**Kick-off: hammer mill for dry wood**

Pellet and bedding plants want one mill that takes dry softwood shavings, sawdust and small chips down to 6 mm, at 6 t/h or more, two shifts a day. We plan 20 mills a year.

**It has to fit what the plants own**
- Motor: 400 hp (298 kW), 1,785 rpm, 460 V, 60 Hz, NEMA 586/7 frame, on a reversing starter. Running both ways should use up both sides of the wearing parts.
- Feeder above: outlet 1,480 x 265 mm, 28 screws M10, 6 kN resting on the mill.
- Steel stand below: six M20 studs in two rows 1,450 mm apart, 1,935 mm pitch. The plenum opening is 1,540 x 1,340 mm, and its fan holds about 3 kPa of suction.
- 6 bar air, 24 V DC, a safety relay and a standstill monitor.

**Limits**
- Floor space 4.6 x 1.9 m, height 2.6 m above the stand, 8 t complete for the plants' cranes.
- Aisles of 800 mm run along both long sides; the mill must open within them.
- One person changes screens without tools, with no more than 300 N at any handle.
- The rotor comes out with the feeder in place.
- Surfaces facing the hammers can be replaced without cutting or welding.
- Nails and bolts in the feed must be caught before the hammers, and cleared without reaching into the feed opening.
- Nobody can reach moving parts. Openings follow ISO 13857, and nothing opens until the rotor stands.

**Cost**
Aim for a works cost of USD 90,000 without the motor.

**Our means**
We are a general machine builder with cutting, forming, welding, machining and painting in house. Regular suppliers cover castings, forgings, gears, heat treatment, grinding, mouldings, rubber, drives, pneumatics and controls.

# The design

### What the motor and the floor decide

Dry wood fibre breaks well at about 100 m/s. At 1,785 rpm a swept diameter of 1,118 mm gives π x 1.118 x 29.75 = 104 m/s, so the motor can drive the rotor directly. Belts would leave the speed free, but they put the motor beside the mill: a 1,516 mm base plus a motor 750 mm over its feet is 2.27 m, and we have 1.9 m. In line, the machine is 4.17 m long.

Rated torque is 298,000 / 187 = 1.59 kN·m. A start at 2.4 times that is 3.8 kN·m, so I choose a split elastomer coupling rated at 4.46 kN·m. Its element comes off without moving the motor.

The feeder's 1,480 mm outlet sets the chamber at 1,516 mm between liners.

### A full circle of screen, in pieces a person can handle

Screen area limits output. Screens round the lower half alone would give 2.7 m², or 91 cm² per kW, and dry wood wants about 120. I wrap 294 degrees instead, which gives 4.4 m² and 149 cm² per kW. The feed enters through the gap at the top. Cutter bars in a trough at the bottom break up the layer that circulates with the hammers.

Two full-width screens would be simplest. I estimate 49 kg for a half-width screen in its carriage and up to 240 N at its rod; full width would double that and pass the 300 N limit. So a bolted ring divides the chamber, and four screens of 764 mm hang in hinged carriages. Each is pressed onto its seats by a lever lock with two springs of 725 N. The lock goes 12 mm past centre, so the springs hold it shut. A gravity catch holds the carriage while the lock is up, and a stay holds the lock, which leaves both hands free.

The openings are slots of 6 x 50 mm across the hammers' path. A screen needs 1,166 of them; round 6 mm holes of the same open area would number about 12,000. On a turret press that difference is real money, so the cost aim decides for slots.

### Fifteen kilonewtons on every hammer

There are 120 hammers in four rows, one for each 2.5 kW. Each is 8 x 64 mm wear steel and weighs 1.04 kg. With its centre of mass at 424 mm, it pulls 1.04 x 0.424 x 187² = 15.4 kN, or 60 MPa between eye and pin. The 32 mm pins are therefore 42CrMo4, induction-hardened and ground.

Eleven discs and ten rings are clamped on a 160 mm shaft between two nuts. A second circle of pin holes, 8 mm further in, opens the smallest hammer-to-screen gap from 5.2 to 13.2 mm for coarse work.

Reversing runs through everything. Lock washers hold both nuts, each cutter bar has two edges, and a vane in the throat swings 72 degrees to turn the feed with the rotor.

### Doors for an 800 mm aisle

The door is 1,690 mm wide. Hung from one side it would block the aisle, and even two leaves of 845 mm are too wide. Instead it leans out 12 degrees about a round rail and rolls 2,000 mm to stand beside the motor. Open, it reaches 230 mm further into the aisle than shut.

Four toggle latches squeeze a sponge gasket, about 1.7 kN each against a rating of 8.9 kN.

For the rotor, each end wall has a slot 220 mm high toward the rear, shut by a bolted filler. The alternative is to lift the rotor out through the top, but the feeder stands there.

### Iron out without a hand in the chute

A rotating drum separator needs about 800 mm above the inlet at 1,845 mm. That makes 2,645 mm, over the height limit. A plate magnet behind a window in a leaning chute keeps the mill to 2,340 mm.

Iron collects on a stainless plate in front of the magnet. An 80 mm cylinder swings the magnet out 26 degrees; the plate stops at 9, loses its pull, and the iron drops into a loose tray. To close, the cylinder pulls 2.83 kN on a 0.44 m lever, or 1.24 kN·m. The 140 kg magnet hangs about 0.2 m off plumb and, with its frame and the plate, asks for roughly 0.4 kN·m. A pilot check valve holds it if the air fails.

### Plate, bar and a few hard pieces

At 20 a year, patterns for a cast housing would be spread over very few mills. Housing, doors, chute and guards are laser-cut, folded and welded plate: S355 for the 20 mm end walls and the bearing supports, S235 for most of the rest. This asks for open bends and flat parts.

The base is two channels under a folded 12 mm deck. Filling it with concrete under the motor would damp vibration, but 0.7 m³ adds 1.7 t and takes 7.1 t to 8.8 t.

Wear steel of 450 HB is used for liners, divider, deflectors, cutter bars and hammers. The bearing shelves are milled in one setting after welding and stress relief, because welding would pull them out of line.

### Bought in

Motor, coupling, spherical roller bearings in split housings, track rollers, latches, magnet, cylinder, guard locks and sensors are catalogue items. The bearing seals run at 10.7 m/s, against 13 allowed. Where the shaft passes the walls, PTFE rings stand 0.75 mm clear, and the plenum's suction draws clean air inward.

### Order of assembly

1. Weld the frame, mill the shelves, paint.
2. Stack and balance the rotor, then hang weighed hammers.
3. Fit trough liners and cutter bars, pass the rotor in from the rear, close the slots, fit seals and bearings.
4. Fit liners, divider, deflectors and vane, then carriages and locks.
5. Cover the bearings, then roll on the doors.
6. Set and align the motor; fit the coupling and its guards.
7. Add chute, magnet, wiring and air.

### Against the brief

- **6 t/h at 6 mm:** to be tested. Slots may pass splinters longer than 6 mm. If they do, the screens must get round 6 mm holes after all. Wear over two shifts a day isn't shown either; the test must measure it, and count the stops for iron.
- **Motor, feeder, stand, plenum:** met; the hole patterns are built in. The feeder's 6 kN stands 60 mm in front of the chute's foot, and pulls 6 x 60 / 380 = 0.95 kN on the seven rear screws together. The magnet, swung out 210 mm in front, adds 1.37 x 210 / 380 = 0.76 kN; one M10 screw of class 8.8 carries over 30 kN. Air enters at a push-in fitting, and 24 V DC, relay and monitor connect at two M12 sockets.
- **Floor space and height:** met, at 4.17 x 1.69 m and 2.34 m with the doors shut; missed while hammer pins are drawn, at 5.33 m against 4.6 m.
- **8 t:** met by estimate, 7.1 t; the first mill will be weighed. The guards, plates, dampers and explosion protection still to be added must fit in the 0.9 t left.
- **Aisles:** met; an open door takes 230 mm and leaves 570 mm.
- **Screens without tools:** met; latches, locks and catches all work by hand.
- **300 N:** to be tested. I expect under 200 N at the doors and up to 240 N at a carriage.
- **Both directions:** met; hammers and cutter bars have an edge for each, and the vane swings to suit.
- **Rotor out under the feeder:** met, as its 200 mm nuts pass the 220 mm slots, once the coupling and its guards, the hoods, bearings and seals, the slots' fillers and the rear door, carriages, deflector, liners and half of the divider are off.
- **Replaceable surfaces:** missed in part. The throat's plates, the trough's rims and its end pieces are welded in and unlined. Bolted plates of 450 HB must cover them. To make room, the rims must be lowered, and the vane, trough liners and cutter bars cut back.
- **Tramp iron:** cleared without reaching in; the catch rate is to be tested.
- **Out of reach:** missed at the magnet, whose swing is unfenced and relies on a selector that must be held. Fixed guards to ISO 13857 must enclose that swing, and the tray must come out through an interlocked flap in them that stops the cylinder. At the rotor, the widest guard slots, 10 mm in the roof, need 80 mm to the hammers and have 290. The whole machine still needs its safety inspection.
- **Nothing opens before standstill:** missed in two cases. In normal use the standstill monitor, which reads two speed sensors, releases doors, magnet and rotor lock. But a key opens the guard locks in a power failure, when the rotor may still turn, and the roof covers come off at any time, down to the grille under them. The locks must be bought without a key release, and so stay shut until power returns; hexagon nuts must replace the covers' wing nuts.
- **USD 90,000:** not costed; that must be done before release. Plate weldments, slotted screens and catalogue units serve it.

I accept some weak spots. There is no brake, so the doors stay locked for many minutes of run-down. Clearing iron means stopping the mill.

Three I don't accept. Hammer pins are drawn out at the tail, and need about 1.16 m free beyond the machine, where the floor space leaves 0.43 m: the pins must be divided, or the plants asked for the room. Dry wood dust can explode, and the model has no relief or spark detection; this protection has to be worked out with the plants. And carriages are lowered by hand without a damper. Each must get one that acts only on the way down; its size and place have to be worked out.

The model that follows doesn't show these changes yet. We won't release the mill without them.

design.py (build123d, millimetres) builds the pieces and their assembly, and ends with product, the parts list, where each made piece names the folder of its shop programs. Its other words: bodies: what moves as one, the first standing still; joins: how the copies of a body hold; joints: a tree, each at 0 in the pose drawn; stops: copies that meet at the end of a range; loops: pins that close a linkage; couples: gears, screws, belts and cables; followers: pushed along until they touch; springs: their two ends; order: each copy with the way it comes from, and how far; show: about six seconds of the product at work; stands: false if it is held, hung or bolted down; mounted: what a wall, door or bench holds; yearly: how many are made in a year; spec: the ratings, loads, sizes and flows of such a product; drives: what moves each axis; tools: tool points with their payload; harnesses: wires and cables with their ends, holds and runs, cut to length. Part 1 of 8:

FILE: design.py
"""Direct-coupled full-circle hammer mill: 44 in rotor, 60 in chamber, 400 hp, with a self-cleaning plate magnet.

x runs along the shaft, with the motor toward -x and the chamber centred on x = 0. Plates that stand across the
shaft are sketched in (y, z). Of a front and rear pair the front one is drawn; the rear one is turned half round.
"""
from math import acos, asin, atan2, cos, degrees, dist, hypot, radians, sin, sqrt, tan

from build123d import *


# ---- Base ----
BASE_DRIVE_X, BASE_TAIL_X = -2920, 1100
BASE_Y = 670  # backs of the channels
CHANNEL_H, CHANNEL_W, CHANNEL_T = 254, 88, 12  # parallel flanges without a root fillet
BASE_T = 12  # deck, bulkheads and tail plates
DECK_Z, DECK_Y, DECK_SLOPE, DECK_BEND = 440, 512, 46, 20
BULKHEAD_X = (-2705, -1935, -1165)
GUSSET_Y, GUSSET_Z = 655, 378
BASE_LUG_Y, BASE_LUG_Z, BASE_LUG_DROP = 450, 389, 163
LUG_T, LUG_R, LUG_HOLE, LUG_REACH, LUG_TIP = 15, 50, 68, 44, 26
COPE_X, COPE_Z = (800, 850), 95  # past the housing only the lower flanges run on
ANCHOR_X, FLANGE_HOLE_Y, ANCHOR_PLATE = (-2870, -935, 1000), 725, (42, 8)
ANCHOR_L = 60  # studs M20, welded on the site's steel stand; the base is lowered over them and lies on it full length
PAD_X, PAD = (-760, -510, -270, -90, 90, 270, 510, 760), (90, 64, 12)  # tapped pads for the plenum's bolts
OUTLET_FLANGE_W, OUTLET_HOLE_Y = 75, (-550, -330, -110, 110, 330, 550)
RAIL_D, RAIL_Y, RAIL_X, RAIL_CHAMFER = 45, 777, (-2687, 800), 2
RAIL_CAP = (70, 8)
RAIL_Z = CHANNEL_H + sqrt((RAIL_D / 2) ** 2 - (RAIL_Y - BASE_Y - CHANNEL_W) ** 2)  # it lies on the flange's corner
KEEPER_STRIP, KEEPER_STRIP_X = (10, 30), (-2670, -865)
HOME_STRIP_L, HOME_STRIP_GAP = 90, 1  # the tail keeper leaves this strip only so near to the rail cap
GUIDE_STRIP, GUIDE_STRIP_X, GUIDE_STRIP_Z = (3, 55), (-2745, 780), 107
STOP_LEGS, STOP_T, STOP_H, STOP_Z, STOP_PITCH, STOP_HOLE_X = (50, 75), 8, 190, 127, 100, 28

# ---- Motor: NEMA 586/7 frame, on two risers ----
MOTOR_X, MOTOR_H = -2185, 368
MOTOR_FEET = (635, 584)
MOTOR_SHOULDER, MOTOR_NECK, MOTOR_SHAFT_D, MOTOR_SHAFT_L = 254, 10, 98.4, 295
MOTOR_FOOT_X, MOTOR_FOOT_Y, MOTOR_FOOT_T = (-440, 380), (235, 375), 50
MOTOR_BODY_X, MOTOR_BODY_R, MOTOR_FIN_R, MOTOR_FIN_PITCH, MOTOR_FIN_T = (-430, 450), 295, 354, 33, 7
SIDE_FINS, TOP_FINS, LOW_FIN_R, FIN_RAMP_X, FIN_STEP_X = (5, 7), 12, 325, (-408, -312), (285, 344)  # side fins: below and above the axis
MOTOR_DUCT_W, BUTTRESS_X, FOOT_EARTH_X = 70, (-226, 126), 164
SHIELD_BOSSES, SHIELD_BOSS, SHIELD_BOSS_X, SHIELD_FINS, SHIELD_FIN_X = 8, 44, (405, 488), 6, 507  # so many fins between two bosses
SHIELD_SEAM, MOTOR_BAND_R = 1.5, 306  # the joint of frame and end shield; the band round the frame's fan end
COWL_X, COWL_R, COWL_T, COWL_SCREW_X, GRILLE_R, GRILLE_PITCH, GRILLE_HUB_R = (-827, -432), 346, 3, -550, 210, 14, 80
TERMINAL_BOX, TERMINAL_BOX_Y, TERMINAL_BOX_Z = (370, 405), (-354, -455, -465, -475, -530), 28
CONDUIT_HUB_X, CONDUIT_HUB_Y, CONDUIT_HUB_D, CONDUIT_PLUG = 70, -405, 92, (108, 34)
CONDUIT_HUB_H, CONDUIT_THREAD = 32, (75, 1.5, 18)  # thread: size, pitch and length
MOTOR_LEAD_Z, MOTOR_LEAD_PITCH, MOTOR_LEAD_WINDOW = -72, 38, (214, 50)
MOTOR_POST_Z, MOTOR_POST_PITCH, MOTOR_POST_THREAD, MOTOR_BOARD = 50, 48, 32, (300, 56, 45)
DELTA_LINK, MOTOR_LUG_T = (32, 4), 4  # width and thickness
EARTH_STUD_AT, FOOT_BOND_AT, DECK_BOND_AT, BOND_LUG_T = (135, 115), (360, 352), (-1720, 470), 2
EYEBOLT_X, EYEBOLT_Z = -28, 429
RISER, RISER_WALL, RISER_L, RISER_BOLT_Y = 127, 8, 864, 385
SHIM, RISER_PAD = (100, 120, 2), (70, 25)
SHAFT_Z = DECK_Z + RISER + SHIM[2] + MOTOR_H
MOTOR_RPM, MOTOR_WATTS = 1785, 298000

# ---- Coupling: split elastomer element on two keyed hubs ----
SHAFT_GAP = 20
MOTOR_END_X = MOTOR_X + MOTOR_FEET[0] / 2 + MOTOR_SHOULDER + MOTOR_SHAFT_L
COUPLING_X = MOTOR_END_X + SHAFT_GAP / 2
HUB_D, HUB_L, HUB_SCREW_X, ELEMENT_D, ELEMENT_W, SHOE_RING_T = 286, 124, 100, 406, 140, 8
HUB_SCREW_ANGLES = (30, 90, 150, 210, 270, 330)
HUB_KEY = (25.4, 25.4, 120)  # 1 in square key
HUB_KEY_SEAT = 14.4

# ---- Housing ----
WALL_X, WALL_T = 790, 20  # outer face
INNER_X = WALL_X - WALL_T
PLATE_T, PLATE_BEND = 10, 15  # roofs, cheeks, frames and doors
LEAN = 9.5  # of the door frames
FRAME_X, FRAME_L, FRAME_EAR, FRAME_SILL, FRAME_HEAD = 845, 1466, 35, 80, 1405  # along the slope
ROOF_Z, ROOF_Y, EAVE_Z = 1775, 280, 1655
ROOF_COVER, ROOF_COVER_S, ROOF_STUD_X, ROOF_STUD_S = (1400, 140, 4), 18, 640, 70  # s: up the roof's slope from its middle
ROOF_SLOT, ROOF_SLOT_PITCH, ROOF_SLOTS = (70, 10), 24, 49  # a grille under each cover; ISO 13857 asks 80 behind such slots, and the hammers are 290 away
THROAT_Y, CHEEK_Z, NECK_LAP = 150, 1505, 20
INLET_Z, INLET_X, INLET_Y = 1845, 800, 200  # top of the flange
INLET_SCREW_X, INLET_SCREW_Y, INLET_SCREW_PITCH, INLET_END_SCREW_Y = 783, 180, 261, 60
WALL_LUG_Y, WALL_LUG_Z = 221, 1736
SLOT_R, FILLER_PLAY = 110, 0.5  # the rotor leaves through this slot toward the rear
STRAP_Y, STRAP_H, STRAP_SCREW_Y, STRAP_SCREW_Z = 265, 290, (300, 420), 127
PORT_D, PORT_COVER_R, PORT_COVER_T, PORT_SCREW = 50, 33, 5, 41
PORT_PLUG = (PORT_D - 2, WALL_T - 0.5)
SHELF_T, SHELF_PLATE, SHELF_X, SHELF_Y = 38, 40, 1035, (510, 376)  # the top is milled after welding
RIB_Y, RIB_T, RIB_W = 65, 20, 210
BRACE_Y, BRACE_ANGLE = 326, 28
TAIL_DECK_Y, TAIL_LEG_Y = (640, 610), 500
SWITCH_PLATE = (2 * RIB_Y + RIB_T, 170, 12)  # across the tail's ribs
SHELF_CABLE_HOLE, SHELF_CABLE_AT = 20, (815, -280)
TROUGH, TROUGH_T, TROUGH_PLAY = (120, 60), 10, 0.5  # it lies in windows that are cut in the walls with the shaft's opening
PIVOT_LUG, PIVOT_LUG_HOLE = (80, 56, 20), 55

# ---- Bearings: 22226 K on adapter sleeves H3126 in split housings of size 526; the drive end locates, the tail floats ----
BEARING_X, BEARING_H, BEARING_BOLT_Y = 930, 150, 175
BEARING_FOOT, BEARING_W, BEARING_R, BEARING_SEAT_W = (410, 120, 50), 190, 138, 90
BEARING_BORE, BEARING_D, BEARING_RING_W, BEARING_TAPER = 130, 230, 64, 12
RACEWAY_R, BARREL_D, BARREL_L, BARRELS, CONTACT_ANGLE = 105.5, 25, 24, 19, 10  # two rows
ADAPTER_Z, ADAPTER_GRIP, ADAPTER_NUT, TAB_WASHER_T = (-35, 57), 0.06, (175, 21), 2  # KM26 and MB26, outward from the bearing's middle
LIP_SEAL_Z, LIP_SEAL_BORE, LIP_SEAL_GROOVE, END_COVER_PLAY = 87, 137.5, (147.5, 6), 0.2
CAP_BOLT_Y, CAP_BOSS_R, CAP_BOSS_H, NIPPLE_Z = 131, 17, 80, 130
LOCATING_BLOCK, BLOCK_SCREW_X = (100, 20, 20), 30
BEARING_SHIM, BEARING_SHIM_HOLE = 2, 24.5  # a pack of 0 to 4, which sets the rotor's height in the liners
SHELF_Z = SHAFT_Z - BEARING_H - BEARING_SHIM
SEAL_R, SEAL_SCREW_R, SEAL_PLATE_T, SEAL_PLATE_BORE = 142, 127, 5, 125
SEAL_RING_D, SEAL_RING_T, SEAL_GAP, SEAL_SPLIT = 170, 6, 0.75, 0.2

# ---- Rotor ----
TIP_R, PIN_R, COARSE_PIN_R, ROWS, PHASE = 559, 320, 312, 4, 22.5
DISC_R, DISC_T, DISC_PITCH, BAYS = 375, 15, 151, 10  # the end discs run 7.5 clear of the welded walls
STACK_X = BAYS * DISC_PITCH / 2 + DISC_T / 2
DISC_HUB_D, DISC_FACING = 204, 0.5  # both sides of a disc's hub are faced, so the stack's length doesn't follow the plate's thickness
CLAMP_X = STACK_X - DISC_FACING  # where the nuts bear
TRIM_WEIGHT, TRIM_R = (40, 25, 5), 240  # cut to what the balancing machine asks, and welded on this circle of an end disc
BODY_D, BODY_PLAY, JOURNAL_D, NUT_THREAD, NUT_PITCH = 160, 0.08, 115, 150, 2  # the discs' seat is H7/f6
NUT_D, NUT_T, NUT_SLOT, NUT_SLOTS, NUT_CHAMFER = 200, 18, (10, 16, 4), 4, 1.5  # slot: depth, width, corner
TAB_W, TAB_REACH, TAB_SEAT = 14, 5, (16, 6, 752)  # the inner tab of a lock washer MB; its seat in the shaft: width, depth under the thread, start
BODY_X, JOURNAL_DRIVE_X, JOURNAL_TAIL_X, THREAD_END_X = 758, -1085, 1000, CLAMP_X + TAB_WASHER_T + NUT_T + NUT_CHAMFER
THREAD_RELIEF, SHAFT_CHAMFER, SHAFT_FILLET, EYE_THREAD = (147, 4), 2, 1.5, 24
KEY, KEY_SEAT, KEY_RISE = (40, 22, 2 * CLAMP_X - 4), 13, 9.4  # DIN 6885 F, shorter than the stack that the nuts clamp
KEY_SCREW_X, KEY_COUNTERBORE = 700, (20, 13)  # its two holding screws stand where the shaft bends least
RING_D, RING_L, RING_CHAMFER = 200, DISC_PITCH - DISC_T + 2 * DISC_FACING, 1
PIN_D, PIN_HOLE, PIN_CHAMFER = 32, 32.5, 2
PIN_GROOVE, COLLAR_SCREW_L = (28, 13, 1), 16  # diameter, width and corner of the groove under a collar's set screw
HAMMER_T, HAMMER_W, HAMMER_TAIL, HARDFACING = 8, 64, 40, 1
SPACER_D, SPACER_BORE, SPACER_LONG, SPACER_SHORT, COLLAR_D, COLLAR_CHAMFER = 45, 33, 42, 24, 60, 1  # 4 of play in a bay, for plate that is rolled 8% over
SPACER_EDGE, COLLAR_L = SPACER_LONG - SPACER_SHORT, SPACER_SHORT
PIN_GROOVE_X = STACK_X - DISC_T - COLLAR_L / 2  # next to the end discs, where the pin bends least
PULSE_SLOT = (50, 8)  # width and depth of the slot across the shaft's tail, which the speed sensors count

# ---- Chamber ----
SEAT_R, LINER_BORE_R, LINER_T, DIVIDER_T = 564, 380, 12, 25
LINER_BOLT_R, LINER_BOLT_ANGLES, COUNTERSINK, LOCK_NUT_H = 470, (4, 45, 90, 135, 176), 27, 12
INLET_LINER_BOLT = (81, 1644)
TROUGH_Z = SHAFT_Z - SEAT_R  # its rims
DIVIDER_BOLT_Y, DIVIDER_GAP = 28, 2  # the gap lies between its halves
DIVIDER_DOWEL, DOWEL_HOLE, DOWEL_R = (12, 50), (12.2, 29), 470
HORN_W, HORN_NOTCH, HORN_PLAY = 34, 25, 1  # a horn of each half stands in a notch of the throat's cheek
LAND_W, LAND_H, LAND_ARC = 4, 6, (28, 170)  # the ridge on its rim that parts the screens
TROUGH_LINER_T, TROUGH_LINER_BEND, TROUGH_LINER = 4, 12, (TROUGH[0] - 2 * TROUGH_T - 2, TROUGH[1] - TROUGH_T - 1)
CUTTER_T, CUTTER_LAND, CUTTER_BEVEL, CUTTER_BOLT_X = 25, 1.5, 25, [k * 150 for k in range(-2, 3)]
TROUGH_SHIM = 3  # packs of 1 to 5, which set the cutter bars and the divider's foot from the hammers' tips
CUTTER_L, CUTTER_H = INNER_X - DIVIDER_T / 2 - 8, TROUGH_LINER[1] - TROUGH_LINER_T - TROUGH_SHIM
DEFLECTOR_ANGLE, DEFLECTOR_LIP, DEFLECTOR_BEND, DEFLECTOR_TOP_Z, DEFLECTOR_SCREW_Z = 23, 28, 40, 1560, 1535
DEFLECTOR_SCREW_X = [(k + 0.5) * 290 for k in range(-3, 3)]
SCREEN_T, SCREEN_ARC, SCREEN_MARGIN = 3, (26, 172.8), 36  # angles from the top
SCREEN_SLOT, SCREEN_PITCH, SCREEN_ROW_PITCH = (50, 6), 60, 13  # a 1/4 in cross-slot screen: the slots lie across the hammers' path
SCREEN_PLAY = 4  # between the wall and the divider's land; wherever a screen lies, 8 stay on the liner and 6.5 on the divider
CHAMBER_MID_X, SCREEN_W = INNER_X / 2, INNER_X - LAND_W / 2 - SCREEN_PLAY
CRADLE_R, CRADLE_ARC, CRADLE_T, CRADLE_RIB_X = 607, (28, SCREEN_ARC[1]), 10, (-359, -120, 120, 359)
HEEL, HEEL_PLAY = (10, 20), 0.5  # the flat bar on which a screen stands in its carriage
ROD_D, ROD_R, ROD_ANGLES = 20, 587, (70, 105, 140)
LOCK_ROLLER_R, LOCK_ROLLER_ANGLE, LOCK_ROLLER_HOLE = 655, 38, 12.5  # the lock presses on a roller of each outer rib, over the screen's seats
EYE_R, EYE_HOLE, SHOULDER_D = 25, 16.5, 16  # shoulder screws to ISO 7379
ROD_L = 2 * CRADLE_RIB_X[-1] + CRADLE_T
HINGE, HINGE_EYE_R, HINGE_LUG_Z, HINGE_ROOT_ANGLE = (-70, 280), 22, 348, 162
LOCK_PIVOT = (-THROAT_Y - PLATE_T - PIVOT_LUG_HOLE, 1600)
LOCK_ARM_X, LOCK_OVER_CENTRE, LOCK_ARM_W = 285, 12, 36  # points of a lock lie along it from its pivot, and outward across it
LOCK_ARM_MID = LOCK_OVER_CENTRE + (ROD_D + LOCK_ARM_W) / 2
TOP_ROD, LOCK_TIE, LOCK_HANDLE = (185, LOCK_OVER_CENTRE), (125, LOCK_ARM_MID), (440, LOCK_ARM_MID)
RIB_EAR = [(148, -52), (165, 32, 20), (256, 32, 18), (256, -40)]  # in the shut lock's coordinates
LOCK_HEAD, LOCK_HEAD_V = (-45, -20, 22, 50), (-46, -32)  # an arm's head: its corners from the shoe and from the bar; its lower edge at each
HEEL_Z, HEEL_DROP, SPUR_R = 1528, 3, 10  # with the carriage down, lock and catch sink by so many degrees, until their heels lie on the deflector
SHOE_T, SHOE_FLAT, SHOE_LIP, SHOE_RAMP, SHOE_BEND, SHOE_TRAVEL, SHOE_L, SHOE_PLAY = 8, (-6, 32), 25, 8, 18, 3, ROD_L, 0.4
LOCK_BAR = (10, 60, ROD_L)
SPRING_D, SPRING_WIRE, SPRING_L, SPRING_FREE, SPRING_COILS = 32, 5, 90, 108, 8  # 725 N each
JAM_NUT_T = 6  # ISO 4035 M12; it locks a spring's bolt in the shoe, and centres the spring
SPRING_BOLT = (110, 30)  # ISO 4014 M12: length and thread
SHOE_STOP_X, SHOE_STOP_L, SHOE_STOP_GAP = 310, 120, 0.5  # two screws in the lock bar are set so far behind the shoe, and take what the springs can't
PAWL_X = (PIVOT_LUG[2] + CRADLE_T) / 2 + 1  # catch and stay hang on opposite sides of their lugs
CATCH_PLAY, CATCH_TOOTH, CATCH_LIFT, CATCH_TAIL_Z = 3, 18, 15, 1640
CATCH_NOSE = [(238, 85, 6), (218, 92, 6), (140, 18, 15), (60, 18, 15)]  # from its ramp back over the top, under the lock's tie
STAY_PIVOT, STAY_L, STAY_W, STAY_TOOTH, STAY_BITE, STAY_SLACK = (LOCK_PIVOT[0], 1700), 225, 20, 20, 5, 2  # the lifted lock sinks back by the slack, in degrees
DIRECTOR_Z, DIRECTOR_SWING, DIRECTOR_D, DIRECTOR_TUBE_D, DIRECTOR_SQUARE = 1534, 36, 40, 50, 27
DIRECTOR_X, DIRECTOR_PIN_X, DIRECTOR_PLAY = INNER_X - LINER_T - 1, 600, 0.2
LEVER_X, LEVER_T, LEVER_W, LEVER_L, LEVER_GRIP, PLUNGER_R = 811, 12, 56, 260, 90, 190
DIRECTOR_SHAFT_X = (1 - WALL_X, LEVER_X + LEVER_T - 0.5)
PLUNGER_THREAD, PLUNGER_PIN, PLUNGER_STROKE, PLUNGER_NOSE, PLUNGER_BODY = 24, 16, 20, 24, 46
ROTOR_LOCK_ANGLE, ROTOR_LOCK_NOSE, ROTOR_LOCK_BODY, ROTOR_LOCK_PLUG = 45, 19, (50, 110), (35, 92, -25)  # body: across and long; socket: out from the axis, from the nose, turned

# ---- Doors ----
GASKET_GAP, GASKET_T, GASKET_W, GASKET_X, GASKET_S = 8, 12, 25, 820, (54, 1445)
DOOR_FOOT, DOOR_WINDOW = 52, (128, 1392)  # along the frame's slope
PAN_Y, PAN_SLOPE, PAN_KNEE_Z = 763, 33, 567
SKIRT_T, SKIRT_BEND, SKIRT_Y, SKIRT_KNEE_Z, SKIRT_FOOT_Z, SKIRT_LIP = 6, 8, 822, 388, 103, (-748, 84)
COVER, COVER_Z, COVER_SCREWS, COVER_WINDOW = (284, 178, 3), 289, (256, 152), (220, 124)
ROLLER_X = (-633, 0, 633)
ROLLER_D, ROLLER_ROOT_D, ROLLER_W, ROLLER_RACE_D = 98, 80, 44, 36
BEAM, BEAM_Z = (15, 100), 306
GUIDE_ROLLER_D, GUIDE_ROLLER_W, GUIDE_RACE_D, GUIDE_ROLLER_Z, GUIDE_BRACKET_W = 50, 24, 24, 114, 60
LIP_NOTCH = (40, 24)
HANDLE_D, HANDLE_WALL, HANDLE_AT, HANDLE_BOSS_R, HANDLE_BOSS_Z = 42.4, 3.2, (-815, 1378), 28, (1443, 1366)
DOOR_LUG_AT, DOOR_LUG_R, DOOR_LUG_HOLE, DOOR_LUG_Y = (-597, 1622), 46, 62, (-540, -716)
DOOR_TILT, DOOR_TRAVEL = 12, 2000
KEEPER_T, KEEPER_PLAY, KEEPER_JAWS_Z = 10, 1.5, (-27, -38)  # the next three outlines lie about the rail
KEEPER_HOOK = [(-26, -14), (-26, 12, 4), (-38, 12, 4), (-38, -30), (-24, -70, 15), (0, -84, 15), (50, -58, 8), (50, KEEPER_JAWS_Z[1], 4)]
SKIRT_MOUTH = [(74, -51, 4), (9, -45), (6, -60, 3), (-20, -58, 3), (-22, -25), (-29, -10), (-29, 22, 8), (-15, 36, 8)]
RETAINER = [(21, -8), (38, -8, 3), (38, 38), (20, 38), (20, 62, 3), (-38, 62, 3), (-38, -34, 3), (-19, -34), (0, 0)]
RETAINER_T, RETAINER_PLAY = 8, 0.6

# ---- Latches: pull-action toggle clamps with a U-bolt; x points to the hook, z away from the wall ----
LATCH_S, LATCH_MOUNT, LATCH_MOUNT_T = (410, 1214), (100, 110, 45), 5
LATCH_PIVOT, LATCH_TRUNNION, LATCH_HOOK = (-40, 24), (-82, 23), (46, 23)
LATCH_SCREW_X, LATCH_SCREW_Y, BAIL_Y, BAIL_D, HOOK_T = (-80, -32), 38, 24, 8, 12
LATCH_FOOT_T, LATCH_GRIP_ENDS, LATCH_SWING = 4, ((-114, 37), (-205, 62)), 90
GRIP_W, GRIP_T, GRIP_TANG = (22, 15), 13, (9, 6)  # its width at root and tip

# ---- Magnet section: n stands out from the chute's leaning front wall, s runs up it ----
CHUTE_LEAN, CHUTE_T, CHUTE_X, CHUTE_Y = 30, 5, 750, (-125, 155)
CHUTE_Z, CHUTE_TOP_Z = INLET_Z + CHUTE_T, 2330
TOP_FLANGE_X, TOP_FLANGE_Y, TOP_HOLE_Y, TOP_HOLE_PITCH = 795, (-472, -92), (-440, -107), 144
TOP_END_HOLES = (775, (-320, -200))
CHUTE_LUG_Y, CHUTE_LUG_AT, CHUTE_LUG_R, CHUTE_LUG_HOLE = (-365, -135), (62, 2304), 24, 28
CHUTE_WINDOW_X, CHUTE_WINDOW_S = 715, (125, 375)
MAGNET_PIVOT, MAGNET_ROD_D, MAGNET_BOSS_R, BUSH_D = (100, 546), 30, 28, 36
CHUTE_EAR = [(0, 428), (42, 428, 8), (78, 450, 15), (85, 500, 30)]  # from its root toward the pivot
STRIPPER_STOP_AT, STOP_SLEEVE, END_WASHER = (57, 495), (16, 11, 10), (40, 4)
MAGNET_X, MAGNET_CASE_X, MAGNET_N, MAGNET_S, MAGNET_FLANGE = 750, 722, (3, 90), (138, 356), (58, 3, 28)
MAGNET_BAR, MAGNET_STRIP_T, MAGNET_SCREW_X = (25, 25), 5, (-502, -251, 0, 251, 502)
MAGNET_BEAM_H = 50  # the lower bar takes the whole pull of the cylinder if tramp iron is caught
MAGNET_END_X, MAGNET_END_T, MAGNET_END_N = 755, 5, (-5, 8)  # n of its back edge, below and above the lobe
LOBE_N, LOBE_S = -68, (264, 304, 368, 455)
STOP_WINDOW = [(34, 430, 4), (76, 456, 8), (76, 518, 8), (50, 535, 8), (24, 535, 10)]
ARM_X, ARM_T, ARM_W, ARM_KNEE_S, ARM_BEND = MAGNET_END_X + MAGNET_END_T, 15, 34, (395, 460), 25
ARM_HEEL_N, ARM_HEEL_S = 0, (96, 104, 144, 176)  # the beam is welded on this heel: its back edge; its four corners
BUSH_L, BUSH_PLAY = 25, 0.5  # the bushes reach in to the chute's ears, and keep the magnet's tongue in line with its lock
MAGNET_ROD_L, MAGNET_ROD_PLAY, ROD_CHAMFER = 2 * (CHUTE_X + BUSH_L + 2 * BUSH_PLAY), 0.08, 1
STUB_AT, STUB_D, STUB_CHAMFER, STUB_BOSS_R = (67, 104), 40, 2, 26
STUB_SPIGOT = (25, ARM_T - 1)
STRIPPER_T, STRIPPER_BEND, STRIPPER_PATH = 3, 4, [(20, 548), (20, 495), (0, 460), (0, 96), (45, 96)]  # the face toward the chute
STRIPPER_X, STRIPPER_SWING, STRIPPER_EAR_T, STRIPPER_RIB, STRIPPER_RIB_FOOT = 745, 9, 8, (30, 392), 142
CYLINDER_X, CYLINDER_SIDE, CYLINDER_STROKE, CYLINDER_SLOPE = -940, 96, 200, 25  # ISO 21287, bore 80
CYLINDER_RESERVE, PISTON_L = 10, 14  # so much stroke is left with the magnet shut, so the piston presses it home
CYLINDER_L, CYLINDER_CAP, CYLINDER_SCREWS, CYLINDER_PORT = 54 + CYLINDER_STROKE + CYLINDER_RESERVE, 20, (72, 72), 9
CYLINDER_TRUNNION, TRUNNION_T, TRUNNION_WINDOW, ROD_EYE_W = 100, 25, (30, 56), 21  # from the rod eye
CYLINDER_NOSE = CYLINDER_TRUNNION + TRUNNION_T / 2
CHECK_VALVE, CHECK_VALVE_Z, CHECK_PORT_PITCH = (30, 22, 60), 285, 30
PORT_THREAD, PORT_DEPTH, BANJO_L = (9.7, 0.907), 9, 7  # G1/8 to ISO 228
BRACKET_DROP, BRACKET_W, BRACKET_T, CYLINDER_SHELF_T, CHEEK_SCREW_PITCH = 54, 84, 10, 15, 36
TRAY_T, TRAY_X, TRAY_LIP_Y, TRAY_FOLD, TRAY_RIM = 2, 804, -160, (-420, 1748), (-434, 1800)
TRAY_HANDLE, TRAY_HANDLE_BEND = (130, 28, 8), 12
TRAY_REST_X, TRAY_REST_Y = 760, (-410, -290)
TRAY_PEG_HOLE = 24
SWITCH_AT, SWITCH_BODY, SWITCH_ROLLER_S, SWITCH_ROLLER_R, SWITCH_SCREW_Y = (-295, 2250), (80, 34, 34), 350, 9, (-272, -247)

# ---- Guards ----
GUARD_T, GUARD_Y, GUARD_KNEE_Z, GUARD_TOP = 4, 260, 1140, (120, 1240)
GUARD_X, INNER_GUARD_X, GUARD_PLAY = (-1470, -1096), (-1602, -1300), 0.5
GUARD_SCREW_X, GUARD_SCREW_Z, GUARD_SLOT_X, GUARD_SLOT_W = -1352, (682, 932), (-1445, -1217), 8
GUARD_DRAIN_X, GUARD_DRAIN = -1250, (22, 8)
GUARD_HANDLE_X, GUARD_HANDLE_AT, GUARD_HANDLE_D = (-1385, -1228), (48, 1040), 33.7
GUARD_HANDLE_L = GUARD_HANDLE_X[1] - GUARD_HANDLE_X[0] - GUARD_T
GUARD_ARCH_R, GUARD_FOOT, GUARD_FOOT_Y, GUARD_FOOT_SCREW_Y = 56, 34, 160, 190
BAFFLE_Y, BAFFLE_GAP, BAFFLE_SCREW_Y, HOOD_ARCH_R = 85, 2, 55, 64
TUNNEL_Y, TUNNEL_Z, TUNNEL_GAP = 155, (SHELF_Z - 5, 1015), 3
GUARD_COLLAR, GUARD_COLLAR_GAP, MOTOR_NOSE_X = 76, 4, MOTOR_END_X - MOTOR_SHAFT_L - MOTOR_NECK  # half the width of the collar, which ends at the flat of the motor's nose
HOOD_T, HOOD_Y, HOOD_KNEE_Z, HOOD_TOP, HOOD_FOOT = 2, 229, 1005, (122, 1086), 30
HOOD_SCREW_X, GREASE_HOLE = (840, 985), 24
VENT_W, VENT_PITCH, VENT_L, VENT_MARGIN, SIDE_VENTS, SLOPE_VENTS = 6, 12.5, 100, 15, 16, 17
END_VENTS, HOOD_HEXAGON_R = 21, 140
HOOD_NOTCHES, HOOD_RELIEF = ((18, 0, 55), (7, 103, 181)), (7, 80)  # in the edge at the wall: depth, from and to above the shelf; on the slope, depth and length

# ---- Controls ----
DOOR_LOCK_S, DOOR_LOCK_BODY, DOOR_LOCK_SLOT, DOOR_LOCK_Z = 1000, (95, 60, 40), (32, 26, 6), 34  # in a latch's coordinates
TONGUE, TONGUE_BASE, TONGUE_SCREW_Y, TONGUE_BRACKET, TONGUE_SETTING = (38, 16, 3), (10, 40, 16), 12, (70, 50, 6), 8
LOCKING_PIN, LOCKING_PIN_X, LOCKING_STROKE = (6, 12), -11, 10
MAGNET_LOCK_R, MAGNET_LOCK_ANGLE, MAGNET_BRACKET_L = 360, 16, 40  # about the magnet's rod, so that the tongue runs straight in
SPEED_SENSOR_D, SPEED_SENSOR_L, SPEED_SENSOR_R, SPEED_SENSOR_GAP = 18, 60, 40, 2.5
SPEED_SENSOR_NUT = BEARING_X + LIP_SEAL_Z + LIP_SEAL_GROOVE[1] / 2 - JOURNAL_TAIL_X - SPEED_SENSOR_GAP  # from its face
HOOD_CLIP_AT, CLINCH_NUT = (35, 1062), (6.4, 0.9, 8.7, 2)  # shank and body of a clinch nut M5
VIBRATION_Z, VIBRATION_SCREWS, VIBRATION_FOOT, VIBRATION_H, VIBRATION_SOCKET = 600, (90, 110), 12, 140, (-60, 45)
BOX, BOX_T, BOX_Z, BOX_SCREWS, LID_SCREWS = (300, 200, 90), 5, 1290, (250, 130), (278, 178)
TERMINAL_PITCH, TERMINAL_Z, TERMINAL_BLOCK, TERMINAL_RAIL, TERMINAL_SCREW_Y = 5.2, -5, (48, 45), (260, 35, 2), 122
# The strip from front to rear: each net and the number of its ways, which a plug-in bridge joins.
TERMINAL_NETS = {"A1": 1, "B1": 1, "A2": 2, "B2": 2, "A3": 2, "UNLOCK": 4, "0V": 7, "SPEED1": 2, "+24V": 3, "SPEED2": 2, "A4": 2, "B3": 2, "A0": 1, "B0": 1, "JOG": 2, "A6": 1, "B5": 1,
                 "MAG": 2, "OPEN": 2, "SHUT": 2, "A5": 1, "B4": 1}
TERMINAL_WAYS = [net for net, count in TERMINAL_NETS.items() for _ in range(count)]
TERMINAL_Y = {net: [(i - (len(TERMINAL_WAYS) - 1) / 2) * TERMINAL_PITCH for i, own in enumerate(TERMINAL_WAYS) if own == net] for net in TERMINAL_NETS}
ENTRY_X, ENTRY_Y, CABLE_D = 35, [(k - 3.5) * 32 for k in range(8)], 7  # in the box's floor
GLAND_ENTRIES, SOCKET_ENTRIES, SOCKET_L, CONDUIT_Y = (0, 1, 2, 3, 4, 7), (5, 6), 16, 93
BUTTON_AT, BUTTON_TRAVEL, SELECTOR_AT, SELECTOR_SWING = (-55, 55), 5, (30, 55), 45
CONDUIT_D, CONDUIT_FITTING_L, CONDUIT_EAR, CABLE_EAR, CLIP_T = 18, 30, 18, 12, 1.2
CHUTE_CLIP_X, CHUTE_CLIP_S, WALL_CLIPS = (-630, -210, 210, 630), 385, ((295, 1690), (295, 1560))
END_CLIP_AT, END_CLIP_ANGLE = (-60, 2130), 0
CABLE_CLIP_AT, LOCK_CLIP_Y, LOCK_CLIP_Z = ((-215, 630), (-262, 1010)), 235, 1215
VALVE_BRACKET_Y, VALVE_BRACKET_T, VALVE_AT, VALVE_BODY, VALVE_SCREW_PITCH = 9, 6, (-836, 1913), (100, 36, 26), 60
VALVE_PORT_X, FITTING = (20, -4), (14, 18)  # from the valve's middle
AIR_UNIT_AT, AIR_MODULE, AIR_AXIS, AIR_PLATE, AIR_SCREWS = (-480, 2010), 40, 27, (150, 56, 3), ((-68, 18), (68, 18))
AIR_BRACKET_W, AIR_BRACKET_Z = 160, (1910, 2060)


# ---- Geometry that several pieces share ----
def sind(a):
    return sin(radians(a))


def cosd(a):
    return cos(radians(a))


def tand(a):
    return tan(radians(a))


def turned(point, angle, about=(0, 0)):
    u, v = point[0] - about[0], point[1] - about[1]
    return about[0] + u * cosd(angle) - v * sind(angle), about[1] + u * sind(angle) + v * cosd(angle)


def radial(r, angle, z=0):
    """(y, z) at an angle from the top toward the front, about a centre at height z."""
    return -r * sind(angle), z + r * cosd(angle)


def bearing_to(a, b):
    return degrees(atan2(b[1] - a[1], b[0] - a[0]))


def mirrored(half):
    """A half outline and its mirror image about u = 0."""
    return [*half, *[(-u, *rest) for u, *rest in reversed(half)]]


def on_line(a, b, u):
    """The point at u of the line through two points."""
    return u, a[1] + (u - a[0]) * (b[1] - a[1]) / (b[0] - a[0])


def beside(path, t):
    """The path moved by t to its left."""
    ways = [bearing_to(a, b) for a, b in zip(path, path[1:])]
    moved = []
    for (u, v), before, after in zip(path, ways[:1] + ways, ways + ways[-1:]):
        half = ((after - before + 180) % 360 - 180) / 2
        moved.append((u - t * sind(before + half) / cosd(half), v + t * cosd(before + half) / cosd(half)))
    return moved


def folded(path, t, r):
    """The section of a sheet of thickness t that lies left of the path, with bends of inner radius r."""
    other = beside(path, t)
    left = [(bearing_to(b, c) - bearing_to(a, b)) % 360 < 180 for a, b, c in zip(path, path[1:], path[2:])]
    near = [(*p, r + t * turn) for p, turn in zip(path[1:-1], left)]
    far = [(*p, r + t * (not turn)) for p, turn in zip(other[1:-1], left)]
    return [path[0], *near, path[-1], other[-1], *reversed(far), other[0]]


def touching(point, centre, r, side):
    """Where a line from the point touches a circle; side 1 leaves the circle on its left."""
    angle = bearing_to(centre, point) + side * degrees(acos(r / dist(point, centre)))
    return centre[0] + r * cosd(angle), centre[1] + r * sind(angle)


class Outline(BaseSketchObject):
    """A polygon of corners (u, v) or rounded corners (u, v, radius)."""

    def __init__(self, corners, mode=Mode.ADD):
        area = sum(a[0] * b[1] - b[0] * a[1] for a, b in zip(corners, [*corners[1:], corners[0]]))
        corners = list(corners if area > 0 else reversed(corners))
        points, ends, arcs = [Vector(c[0], c[1]) for c in corners], [], []
        for i, (corner, p) in enumerate(zip(corners, points)):
            if len(corner) == 2:
                ends.append((p, p))
                continue
            a, b = (points[i - 1] - p).normalized(), (points[(i + 1) % len(points)] - p).normalized()
            half = a.get_angle(b) / 2
            ends.append((p + a * corner[2] / tand(half), p + b * corner[2] / tand(half)))
            arcs.append(Edge.make_three_point_arc(ends[-1][0], p + (a + b).normalized() * corner[2] * (1 / sind(half) - 1), ends[-1][1]))
        lines = [Edge.make_line(a[1], b[0]) for a, b in zip(ends, ends[1:] + ends[:1]) if (a[1] - b[0]).length > 1e-6]
        super().__init__(Face(Wire(lines + arcs)), 0, None, mode)


def box_corners(u0, u1, v0, v1, *radius):
    return [(u0, v0, *radius), (u1, v0, *radius), (u1, v1, *radius), (u0, v1, *radius)]


def grid(us, vs):
    return [(u, v) for u in us for v in vs]


def either(size):
    return -size, size


def corners_of(size):
    return grid(either(size[0] / 2), either(size[1] / 2))


def holes(points, d):
    """Round holes in the sketch that is open."""
    with Locations(*points):
        Circle(d / 2, mode=Mode.SUBTRACT)


def eye(centre, r, first, last):
    """A round eye that runs out in straight flanks to two points, in the sketch that is open."""
    Outline([first, touching(first, centre, r, 1), touching(last, centre, r, -1), last])
    with Locations(centre):
        Circle(r)


def sector(r0, r1, a0, a1):
    """Part of a ring about the shaft, between two angles from the top, in the sketch that is open."""
    arcs = [Edge.make_three_point_arc(*[radial(r, a) for a in (a0, (a0 + a1) / 2, a1)]) for r in (r0, r1)]
    add(Face(Wire([*arcs, *[Edge.make_line(radial(r0, a), radial(r1, a)) for a in (a0, a1)]])))


def aimed(point, way):
    """A place whose z axis points the given way: for holes and fasteners."""
    return Plane(origin=point, z_dir=way).location


def across(x):
    """The place of a plate that is sketched in (y, z) and begins at x."""
    return Plane.YZ.offset(x).location


def lengthwise(y):
    """The place of a plate that is sketched in (x, z) and runs from y toward the front."""
    return Plane.XZ.offset(-y).location


FROM_BASE = (Align.CENTER, Align.CENTER, Align.MIN)
FROM_TOP = (Align.CENTER, Align.CENTER, Align.MAX)
CLEAR = {4: 4.5, 5: 5.5, 6: 6.6, 8: 9, 10: 11, 12: 13.5, 16: 17.5, 20: 22, 24: 26}  # clearance holes
BLIND = {5: 12, 6: 17, 8: 22, 10: 26, 12: 30, 20: 45, 24: 60}  # depths of blind tapped holes, to the drill's point


def on_frame(s, n=0):
    """(y, z) at s up the front door frame and n out from its inner face."""
    return -BASE_Y + s * sind(LEAN) - n * cosd(LEAN), CHANNEL_H + s * cosd(LEAN) + n * sind(LEAN)


def frame_s(z):
    return (z - CHANNEL_H) / cosd(LEAN)


def frame_y(z):
    return -on_frame(frame_s(z))[0]


def on_chute(n, s):
    """(y, z) at n out from the chute's front wall and s up it."""
    return CHUTE_Y[0] - n * cosd(CHUTE_LEAN) - s * sind(CHUTE_LEAN), CHUTE_Z - n * sind(CHUTE_LEAN) + s * cosd(CHUTE_LEAN)


def on_lock(at, swing=0):
    """(y, z) of a point of the front lock, when that is lifted by an angle."""
    return turned((LOCK_PIVOT[0] + at[0], LOCK_PIVOT[1] - at[1]), LOCK_ANGLE - swing, LOCK_PIVOT)


def in_lock(at, swing=0):
    """The point of the front lock that lies at (y, z), when that is lifted by an angle."""
    y, z = turned(at, swing - LOCK_ANGLE, LOCK_PIVOT)
    return y - LOCK_PIVOT[0], LOCK_PIVOT[1] - z


def swing_to(at, edge):
    """The angle by which a lever turns about the origin until an edge, so far beside its middle line, meets the point."""
    return bearing_to((0, 0), at) - degrees(asin(edge / hypot(*at)))


COPE = [(COPE_X[0], CHANNEL_H), (COPE_X[0], COPE_Z), (COPE_X[1], CHANNEL_T), (BASE_TAIL_X, CHANNEL_T), (BASE_TAIL_X, CHANNEL_H)]
BRACE_DROP, TAIL_BRACE_DROP = SHELF_Z - SHELF_T - DECK_Z, SHELF_Z - SHELF_T - CHANNEL_H
DECK_FOOT_Z = CHANNEL_H + BASE_T * cosd(DECK_SLOPE)  # the sheet's lower corner stands on the channel
DECK_PATH = mirrored([(DECK_Y + (DECK_Z - DECK_FOOT_Z) / tand(DECK_SLOPE), DECK_FOOT_Z), (DECK_Y, DECK_Z)])
STOP_X = -WALL_X - KEEPER_T - DOOR_TRAVEL
RISER_X = [MOTOR_X + x for x in either(MOTOR_FEET[0] / 2)]
ROOF_PATH = [(-THROAT_Y - PLATE_T, ROOF_Z), (-ROOF_Y, ROOF_Z), (-frame_y(EAVE_Z), EAVE_Z)]
ROOF_SLOPE = Pos(0, (ROOF_PATH[1][0] + ROOF_PATH[2][0]) / 2, (ROOF_Z + EAVE_Z) / 2) * Rot(X=bearing_to(ROOF_PATH[2], ROOF_PATH[1]))
INLET_SCREWS = grid([k * INLET_SCREW_PITCH for k in range(-3, 4)], either(INLET_SCREW_Y)) + grid(either(INLET_SCREW_X), either(INLET_END_SCREW_Y))
FEEDER_SCREWS = grid([(k + 0.5) * TOP_HOLE_PITCH for k in range(-5, 5)], TOP_HOLE_Y) + grid(either(TOP_END_HOLES[0]), [*TOP_HOLE_Y, *TOP_END_HOLES[1]])
LINER_BOLTS = [radial(LINER_BOLT_R, side * a, SHAFT_Z) for side in (1, -1) for a in LINER_BOLT_ANGLES]
INLET_LINER_BOLTS = grid(either(INLET_LINER_BOLT[0]), INLET_LINER_BOLT[1:])
SEAL_SCREWS = [radial(SEAL_SCREW_R, a, SHAFT_Z) for a in (45, 135, 225, 315)]
STRAP_SCREWS = grid(STRAP_SCREW_Y, [SHAFT_Z + z for z in either(STRAP_SCREW_Z)])
CUTTER_X = CHAMBER_MID_X + DIVIDER_T / 4
CUTTER_BOLTS = [(x + u, 0) for x, u in grid(either(CUTTER_X), CUTTER_BOLT_X)]
DIVIDER_BOLTS = grid([0], either(DIVIDER_BOLT_Y))
PORT_AT = (-(PIN_R + COARSE_PIN_R) / 2, SHAFT_Z)  # it serves both circles of pin holes
ROTOR_LOCK_AT = radial(COARSE_PIN_R, ROTOR_LOCK_ANGLE, SHAFT_Z)
SPEED_SENSOR_AT = [radial(SPEED_SENSOR_R, a) for a in (45, -45)]  # about the shaft; a quarter turn apart, so that one of them always sees steel
HOOD_CLIP_SCREWS = grid(either(HOOD_CLIP_AT[0] + CABLE_EAR), HOOD_CLIP_AT[1:])
BOX_SCREW_AT = [(y, BOX_Z + z) for y, z in corners_of(BOX_SCREWS)]
BLOCK_Y = (BEARING_FOOT[0] + LOCATING_BLOCK[1]) / 2
HOOD_SCREW_Y = HOOD_Y + HOOD_FOOT / 2 + 2
GUARD_FOOT_HOLE = GUARD_FOOT / 2 + GUARD_T
BAFFLE_X = (INNER_GUARD_X[0] + GUARD_T + BAFFLE_GAP, GUARD_X[1] - GUARD_T - BAFFLE_GAP)
GUARD_FOOT_SCREWS = grid((INNER_GUARD_X[0] - GUARD_FOOT_HOLE, GUARD_X[1] + GUARD_FOOT_HOLE), either(GUARD_FOOT_SCREW_Y))
BAFFLE_SCREWS = grid((BAFFLE_X[0] + GUARD_FOOT_HOLE, BAFFLE_X[1] - GUARD_FOOT_HOLE), either(BAFFLE_SCREW_Y))
RAIL_AT = (-RAIL_Y, RAIL_Z)
DOOR_N = PLATE_T + GASKET_GAP + PLATE_T  # outer face of a door's flange
PAN_TOP, PAN_BOTTOM = on_frame(DOOR_WINDOW[1] + 4, DOOR_N), on_frame(DOOR_WINDOW[0] - 4, DOOR_N)
PAN_PATH = [PAN_BOTTOM, (PLATE_T - PAN_Y, PAN_KNEE_Z), (PLATE_T - PAN_Y, PAN_TOP[1] - (PAN_TOP[0] + PAN_Y - PLATE_T) * tand(PAN_SLOPE)), PAN_TOP]  # inside
PAN_OUTSIDE = beside(PAN_PATH, PLATE_T)
SKIRT_PATH = [SKIRT_LIP, (SKIRT_T - SKIRT_Y, SKIRT_FOOT_Z), (SKIRT_T - SKIRT_Y, SKIRT_KNEE_Z), (-PAN_Y, PAN_KNEE_Z + 5)]  # inside
COVER_SCREW_AT = [(x + u, COVER_Z + v) for x in ROLLER_X for u, v in grid(either(COVER_SCREWS[0] / 2), either(COVER_SCREWS[1] / 2))]
ROLLER_Z = RAIL_Z + (RAIL_D + ROLLER_ROOT_D) / 2
BEAM_Y = -RAIL_Y + ROLLER_W / 2 + 1
GUIDE_ROLLER_Y = -BASE_Y - CHANNEL_T - GUIDE_STRIP[0] - GUIDE_ROLLER_D / 2  # with the door tilted
GUIDE_BRACKET_Z = GUIDE_ROLLER_Z + GUIDE_ROLLER_W / 2 + 1
LOCK_ROLLER_AT = radial(LOCK_ROLLER_R, LOCK_ROLLER_ANGLE, SHAFT_Z)
LOCK_ANGLE = bearing_to(LOCK_PIVOT, LOCK_ROLLER_AT) + degrees(asin(LOCK_OVER_CENTRE / dist(LOCK_PIVOT, LOCK_ROLLER_AT)))
SHOE_FACE = in_lock(LOCK_ROLLER_AT)[0] + GUIDE_ROLLER_D / 2
SHOE_PATH = [(0, SHOE_FLAT[1]), (0, SHOE_FLAT[0]), (SHOE_LIP * sind(SHOE_RAMP), SHOE_FLAT[0] - SHOE_LIP * cosd(SHOE_RAMP))]  # its face
SPRING_X = either(CRADLE_RIB_X[-1] - CRADLE_T / 2 - GUIDE_ROLLER_W / 2 - 1)  # straight behind the rollers
LOCK_BAR_FACE = SHOE_FACE + SHOE_T + SPRING_L
LOCK_SWING = round(swing_to(in_lock(on_frame(FRAME_HEAD)), LOCK_ARM_MID + LOCK_ARM_W / 2), 2)  # the arms meet the door frame's head
STAY_ANGLE = bearing_to(STAY_PIVOT, on_lock(LOCK_TIE)) - degrees(asin((STAY_TOOTH - STAY_BITE) / dist(STAY_PIVOT, on_lock(LOCK_TIE))))
MAGNET_BAR_S = (MAGNET_S[0] - MAGNET_FLANGE[2] / 2 - 1, MAGNET_S[1] + MAGNET_FLANGE[2] / 2 + 1)
CHUTE_INNER_X = CHUTE_X - PLATE_T
CHUTE_SHIFT = (CHUTE_TOP_Z - CHUTE_Z) * tand(CHUTE_LEAN)
CHUTE_WALL_Y = CHUTE_T / cosd(CHUTE_LEAN)
AIR_BRACKET_Y = [CHUTE_Y[1] - (z - CHUTE_Z) * tand(CHUTE_LEAN) for z in AIR_BRACKET_Z]  # where its legs meet the chute
MAGNET_LOCK_SEAT = Pos(*on_chute(*MAGNET_PIVOT)) * Rot(Z=180 + CHUTE_LEAN + MAGNET_LOCK_ANGLE) * Pos(0, MAGNET_LOCK_R)  # on the chute's tail end
END_CLIP = Pos(*END_CLIP_AT) * Rot(Z=END_CLIP_ANGLE)
CHEEK_X = CYLINDER_SIDE / 2 + 1  # inside of the cylinder's cheeks

# ==== Base ====
def make_front_channel():
    """Its back lies on y = 0, its flanges point to the front."""
    tip, web, top = -CHANNEL_W, -CHANNEL_T, CHANNEL_H - CHANNEL_T
    with BuildPart() as channel:
        with BuildSketch(Plane.YZ.offset(BASE_DRIVE_X)):
            Outline([(0, 0), (0, CHANNEL_H), (tip, CHANNEL_H), (tip, top), (web, top), (web, CHANNEL_T), (tip, CHANNEL_T), (tip, 0)])
        extrude(amount=BASE_TAIL_X - BASE_DRIVE_X)
        with BuildSketch(Plane.XZ):
            Outline(COPE)
        extrude(amount=CHANNEL_W, mode=Mode.SUBTRACT)
        with Locations(*[(x, BASE_Y - FLANGE_HOLE_Y, CHANNEL_T) for x in ANCHOR_X]):
            Hole(CLEAR[20] / 2, CHANNEL_T)
        with Locations(*[(x, BASE_Y - FLANGE_HOLE_Y, CHANNEL_T) for x in PAD_X]):
            Hole(CLEAR[12] / 2, CHANNEL_T)
        with Locations(*[aimed((STOP_X - STOP_HOLE_X, web, STOP_Z + z), (0, -1, 0)) for z in either(STOP_PITCH / 2)]):
            Hole(10 / 2, CHANNEL_T)  # M10
    return channel.part


def make_rear_channel():
    with BuildPart() as channel:
        add(make_front_channel())
        mirror(about=Plane.XZ, mode=Mode.REPLACE)
    return channel.part


def make_bulkhead():
    under = beside(DECK_PATH, BASE_T)
    with BuildPart() as bulkhead:
        with BuildSketch():
            Outline(mirrored([(BASE_Y, 0), (BASE_Y, CHANNEL_H), under[0], (*under[1], DECK_BEND)]))
        extrude(amount=BASE_T)
    return bulkhead.part


def make_motor_deck():
    with BuildPart() as deck:
        with BuildSketch(Plane.YZ.offset(BASE_DRIVE_X)):
            Outline(folded(DECK_PATH, BASE_T, DECK_BEND))
        extrude(amount=-WALL_X - BASE_DRIVE_X)
        with Locations(*[(x, y, DECK_Z) for x, y in grid(RISER_X, either(RISER_BOLT_Y))]):
            Hole(CLEAR[24] / 2, BASE_T)
        with Locations(*[(x, y, DECK_Z) for x, y in [*GUARD_FOOT_SCREWS, *BAFFLE_SCREWS, DECK_BOND_AT]]):
            Hole(10 / 2, BASE_T)  # M10
    return deck.part


def make_deck_gusset():
    slope = tand(DECK_SLOPE)
    with BuildPart() as gusset:
        with BuildSketch():
            Outline([(-GUSSET_Y, GUSSET_Z, 4), (-GUSSET_Y, DECK_Z - (GUSSET_Y - DECK_Y) * slope), (-DECK_Y - (DECK_Z - GUSSET_Z) / slope, GUSSET_Z)])
        extrude(amount=BASE_T)
    return gusset.part


def make_lifting_lug():
    """Its hole lies on the origin, its welded edge toward +x."""
    tip = (LUG_REACH - LUG_TIP, -BASE_LUG_DROP)
    with BuildPart() as lug:
        with BuildSketch():
            Circle(LUG_R)
            Outline([(LUG_REACH, 0), (LUG_REACH, -BASE_LUG_DROP), (*tip, 8), touching(tip, (0, 0), LUG_R, -1)])
            Outline(box_corners(LUG_REACH, LUG_R + 1, -LUG_R, LUG_R), mode=Mode.SUBTRACT)
            holes([(0, 0)], LUG_HOLE)
        extrude(amount=LUG_T)
    return lug.part


def make_tail_plate():
    """It lies on the floor between the channels' lower flanges and takes the plenum's bolts."""
    with BuildPart() as plate:
        with BuildSketch():
            Outline(box_corners(WALL_X, BASE_TAIL_X, -BASE_Y, BASE_Y))
            holes(grid([WALL_X + OUTLET_FLANGE_W / 2], OUTLET_HOLE_Y), 12)  # M12
        extrude(amount=BASE_T)
    return plate.part


def make_outlet_flange():
    with BuildPart() as flange:
        with BuildSketch():
            Rectangle(OUTLET_FLANGE_W, 2 * BASE_Y)
            holes(grid([0], OUTLET_HOLE_Y), 12)  # M12
        extrude(amount=BASE_T)
    return flange.part


def make_flange_pad():
    with BuildPart() as pad:
        with BuildSketch():
            Rectangle(*PAD[:2])
            holes([(0, 0)], 12)  # M12
        extrude(amount=PAD[2])
    return pad.part


def make_door_rail():
    with BuildPart() as rail:
        Cylinder(RAIL_D / 2, RAIL_X[1] - RAIL_X[0], align=FROM_BASE)
        chamfer(rail.edges().filter_by(GeomType.CIRCLE), RAIL_CHAMFER)
        with Locations((0, 0, RAIL_X[1] - RAIL_X[0])):
            Hole(12 / 2, BLIND[12])  # M12
    return rail.part


def make_rail_cap():
    """It stops the door in front of its frame."""
    return sleeve(RAIL_CAP[0], CLEAR[12], RAIL_CAP[1])


def make_keeper_strip():
    with BuildPart() as strip:
        Box(*KEEPER_STRIP, KEEPER_STRIP_X[1] - KEEPER_STRIP_X[0], align=FROM_BASE)
    return strip.part


def make_home_strip():
    """It takes over from the keeper strip, and keeps the door tilted until its tongue stands in front of the lock."""
    with BuildPart() as strip:
        Box(*KEEPER_STRIP, HOME_STRIP_L, align=FROM_TOP)
    return strip.part


def make_guide_strip():
    with BuildPart() as strip:
        Box(*GUIDE_STRIP, GUIDE_STRIP_X[1] - GUIDE_STRIP_X[0], align=FROM_BASE)
    return strip.part


def make_door_stop():
    """A length of angle: the door meets the leg on x = 0, the other lies on the channel's web."""
    flat, out = STOP_LEGS
    with BuildPart() as stop:
        with BuildSketch():
            Outline([(0, 0), (-flat, 0), (-flat, -STOP_T), (-STOP_T, -STOP_T), (-STOP_T, -out), (0, -out)])
        extrude(amount=STOP_H / 2, both=True)
        with Locations(*[aimed((-STOP_HOLE_X, -STOP_T, z), (0, -1, 0)) for z in either(STOP_PITCH / 2)]):
            Hole(CLEAR[10] / 2, STOP_T)
    return stop.part


def make_anchor_plate():
    with BuildPart() as plate:
        with BuildSketch():
            Rectangle(ANCHOR_PLATE[0], ANCHOR_PLATE[0])
            holes([(0, 0)], CLEAR[20])
        extrude(amount=ANCHOR_PLATE[1])
    return plate.part


def make_motor_riser():
    with BuildPart() as riser:
        with BuildSketch(Plane.XZ):
            with Locations((0, RISER / 2)):
                RectangleRounded(RISER, RISER, 2 * RISER_WALL)
                RectangleRounded(RISER - 2 * RISER_WALL, RISER - 2 * RISER_WALL, RISER_WALL, mode=Mode.SUBTRACT)
        extrude(amount=RISER_L / 2, both=True)
        with Locations(*[(0, y, RISER) for y in either(MOTOR_FEET[1] / 2)], *[(0, y, RISER_WALL) for y in either(RISER_BOLT_Y)]):
            Hole(CLEAR[24] / 2, RISER_WALL)
    return riser.part


def make_riser_pad():
    """It is welded under the deck, so that a riser's bolt is tightened from above alone."""
    with BuildPart() as pad:
        with BuildSketch():
            RectangleRounded(RISER_PAD[0], RISER_PAD[0], 5)
            holes([(0, 0)], 24)  # M24
        extrude(amount=RISER_PAD[1])
    return pad.part


def make_motor_shim():
    """It slides in round the foot's bolt; shims bring the motor's shaft level with the rotor's."""
    with BuildPart() as shim:
        with BuildSketch():
            RectangleRounded(*SHIM[:2], 5)
            holes([(0, 0)], CLEAR[24])
            Outline(box_corners(*either(CLEAR[24] / 2), 0, SHIM[1]), mode=Mode.SUBTRACT)
        extrude(amount=SHIM[2])
    return shim.part
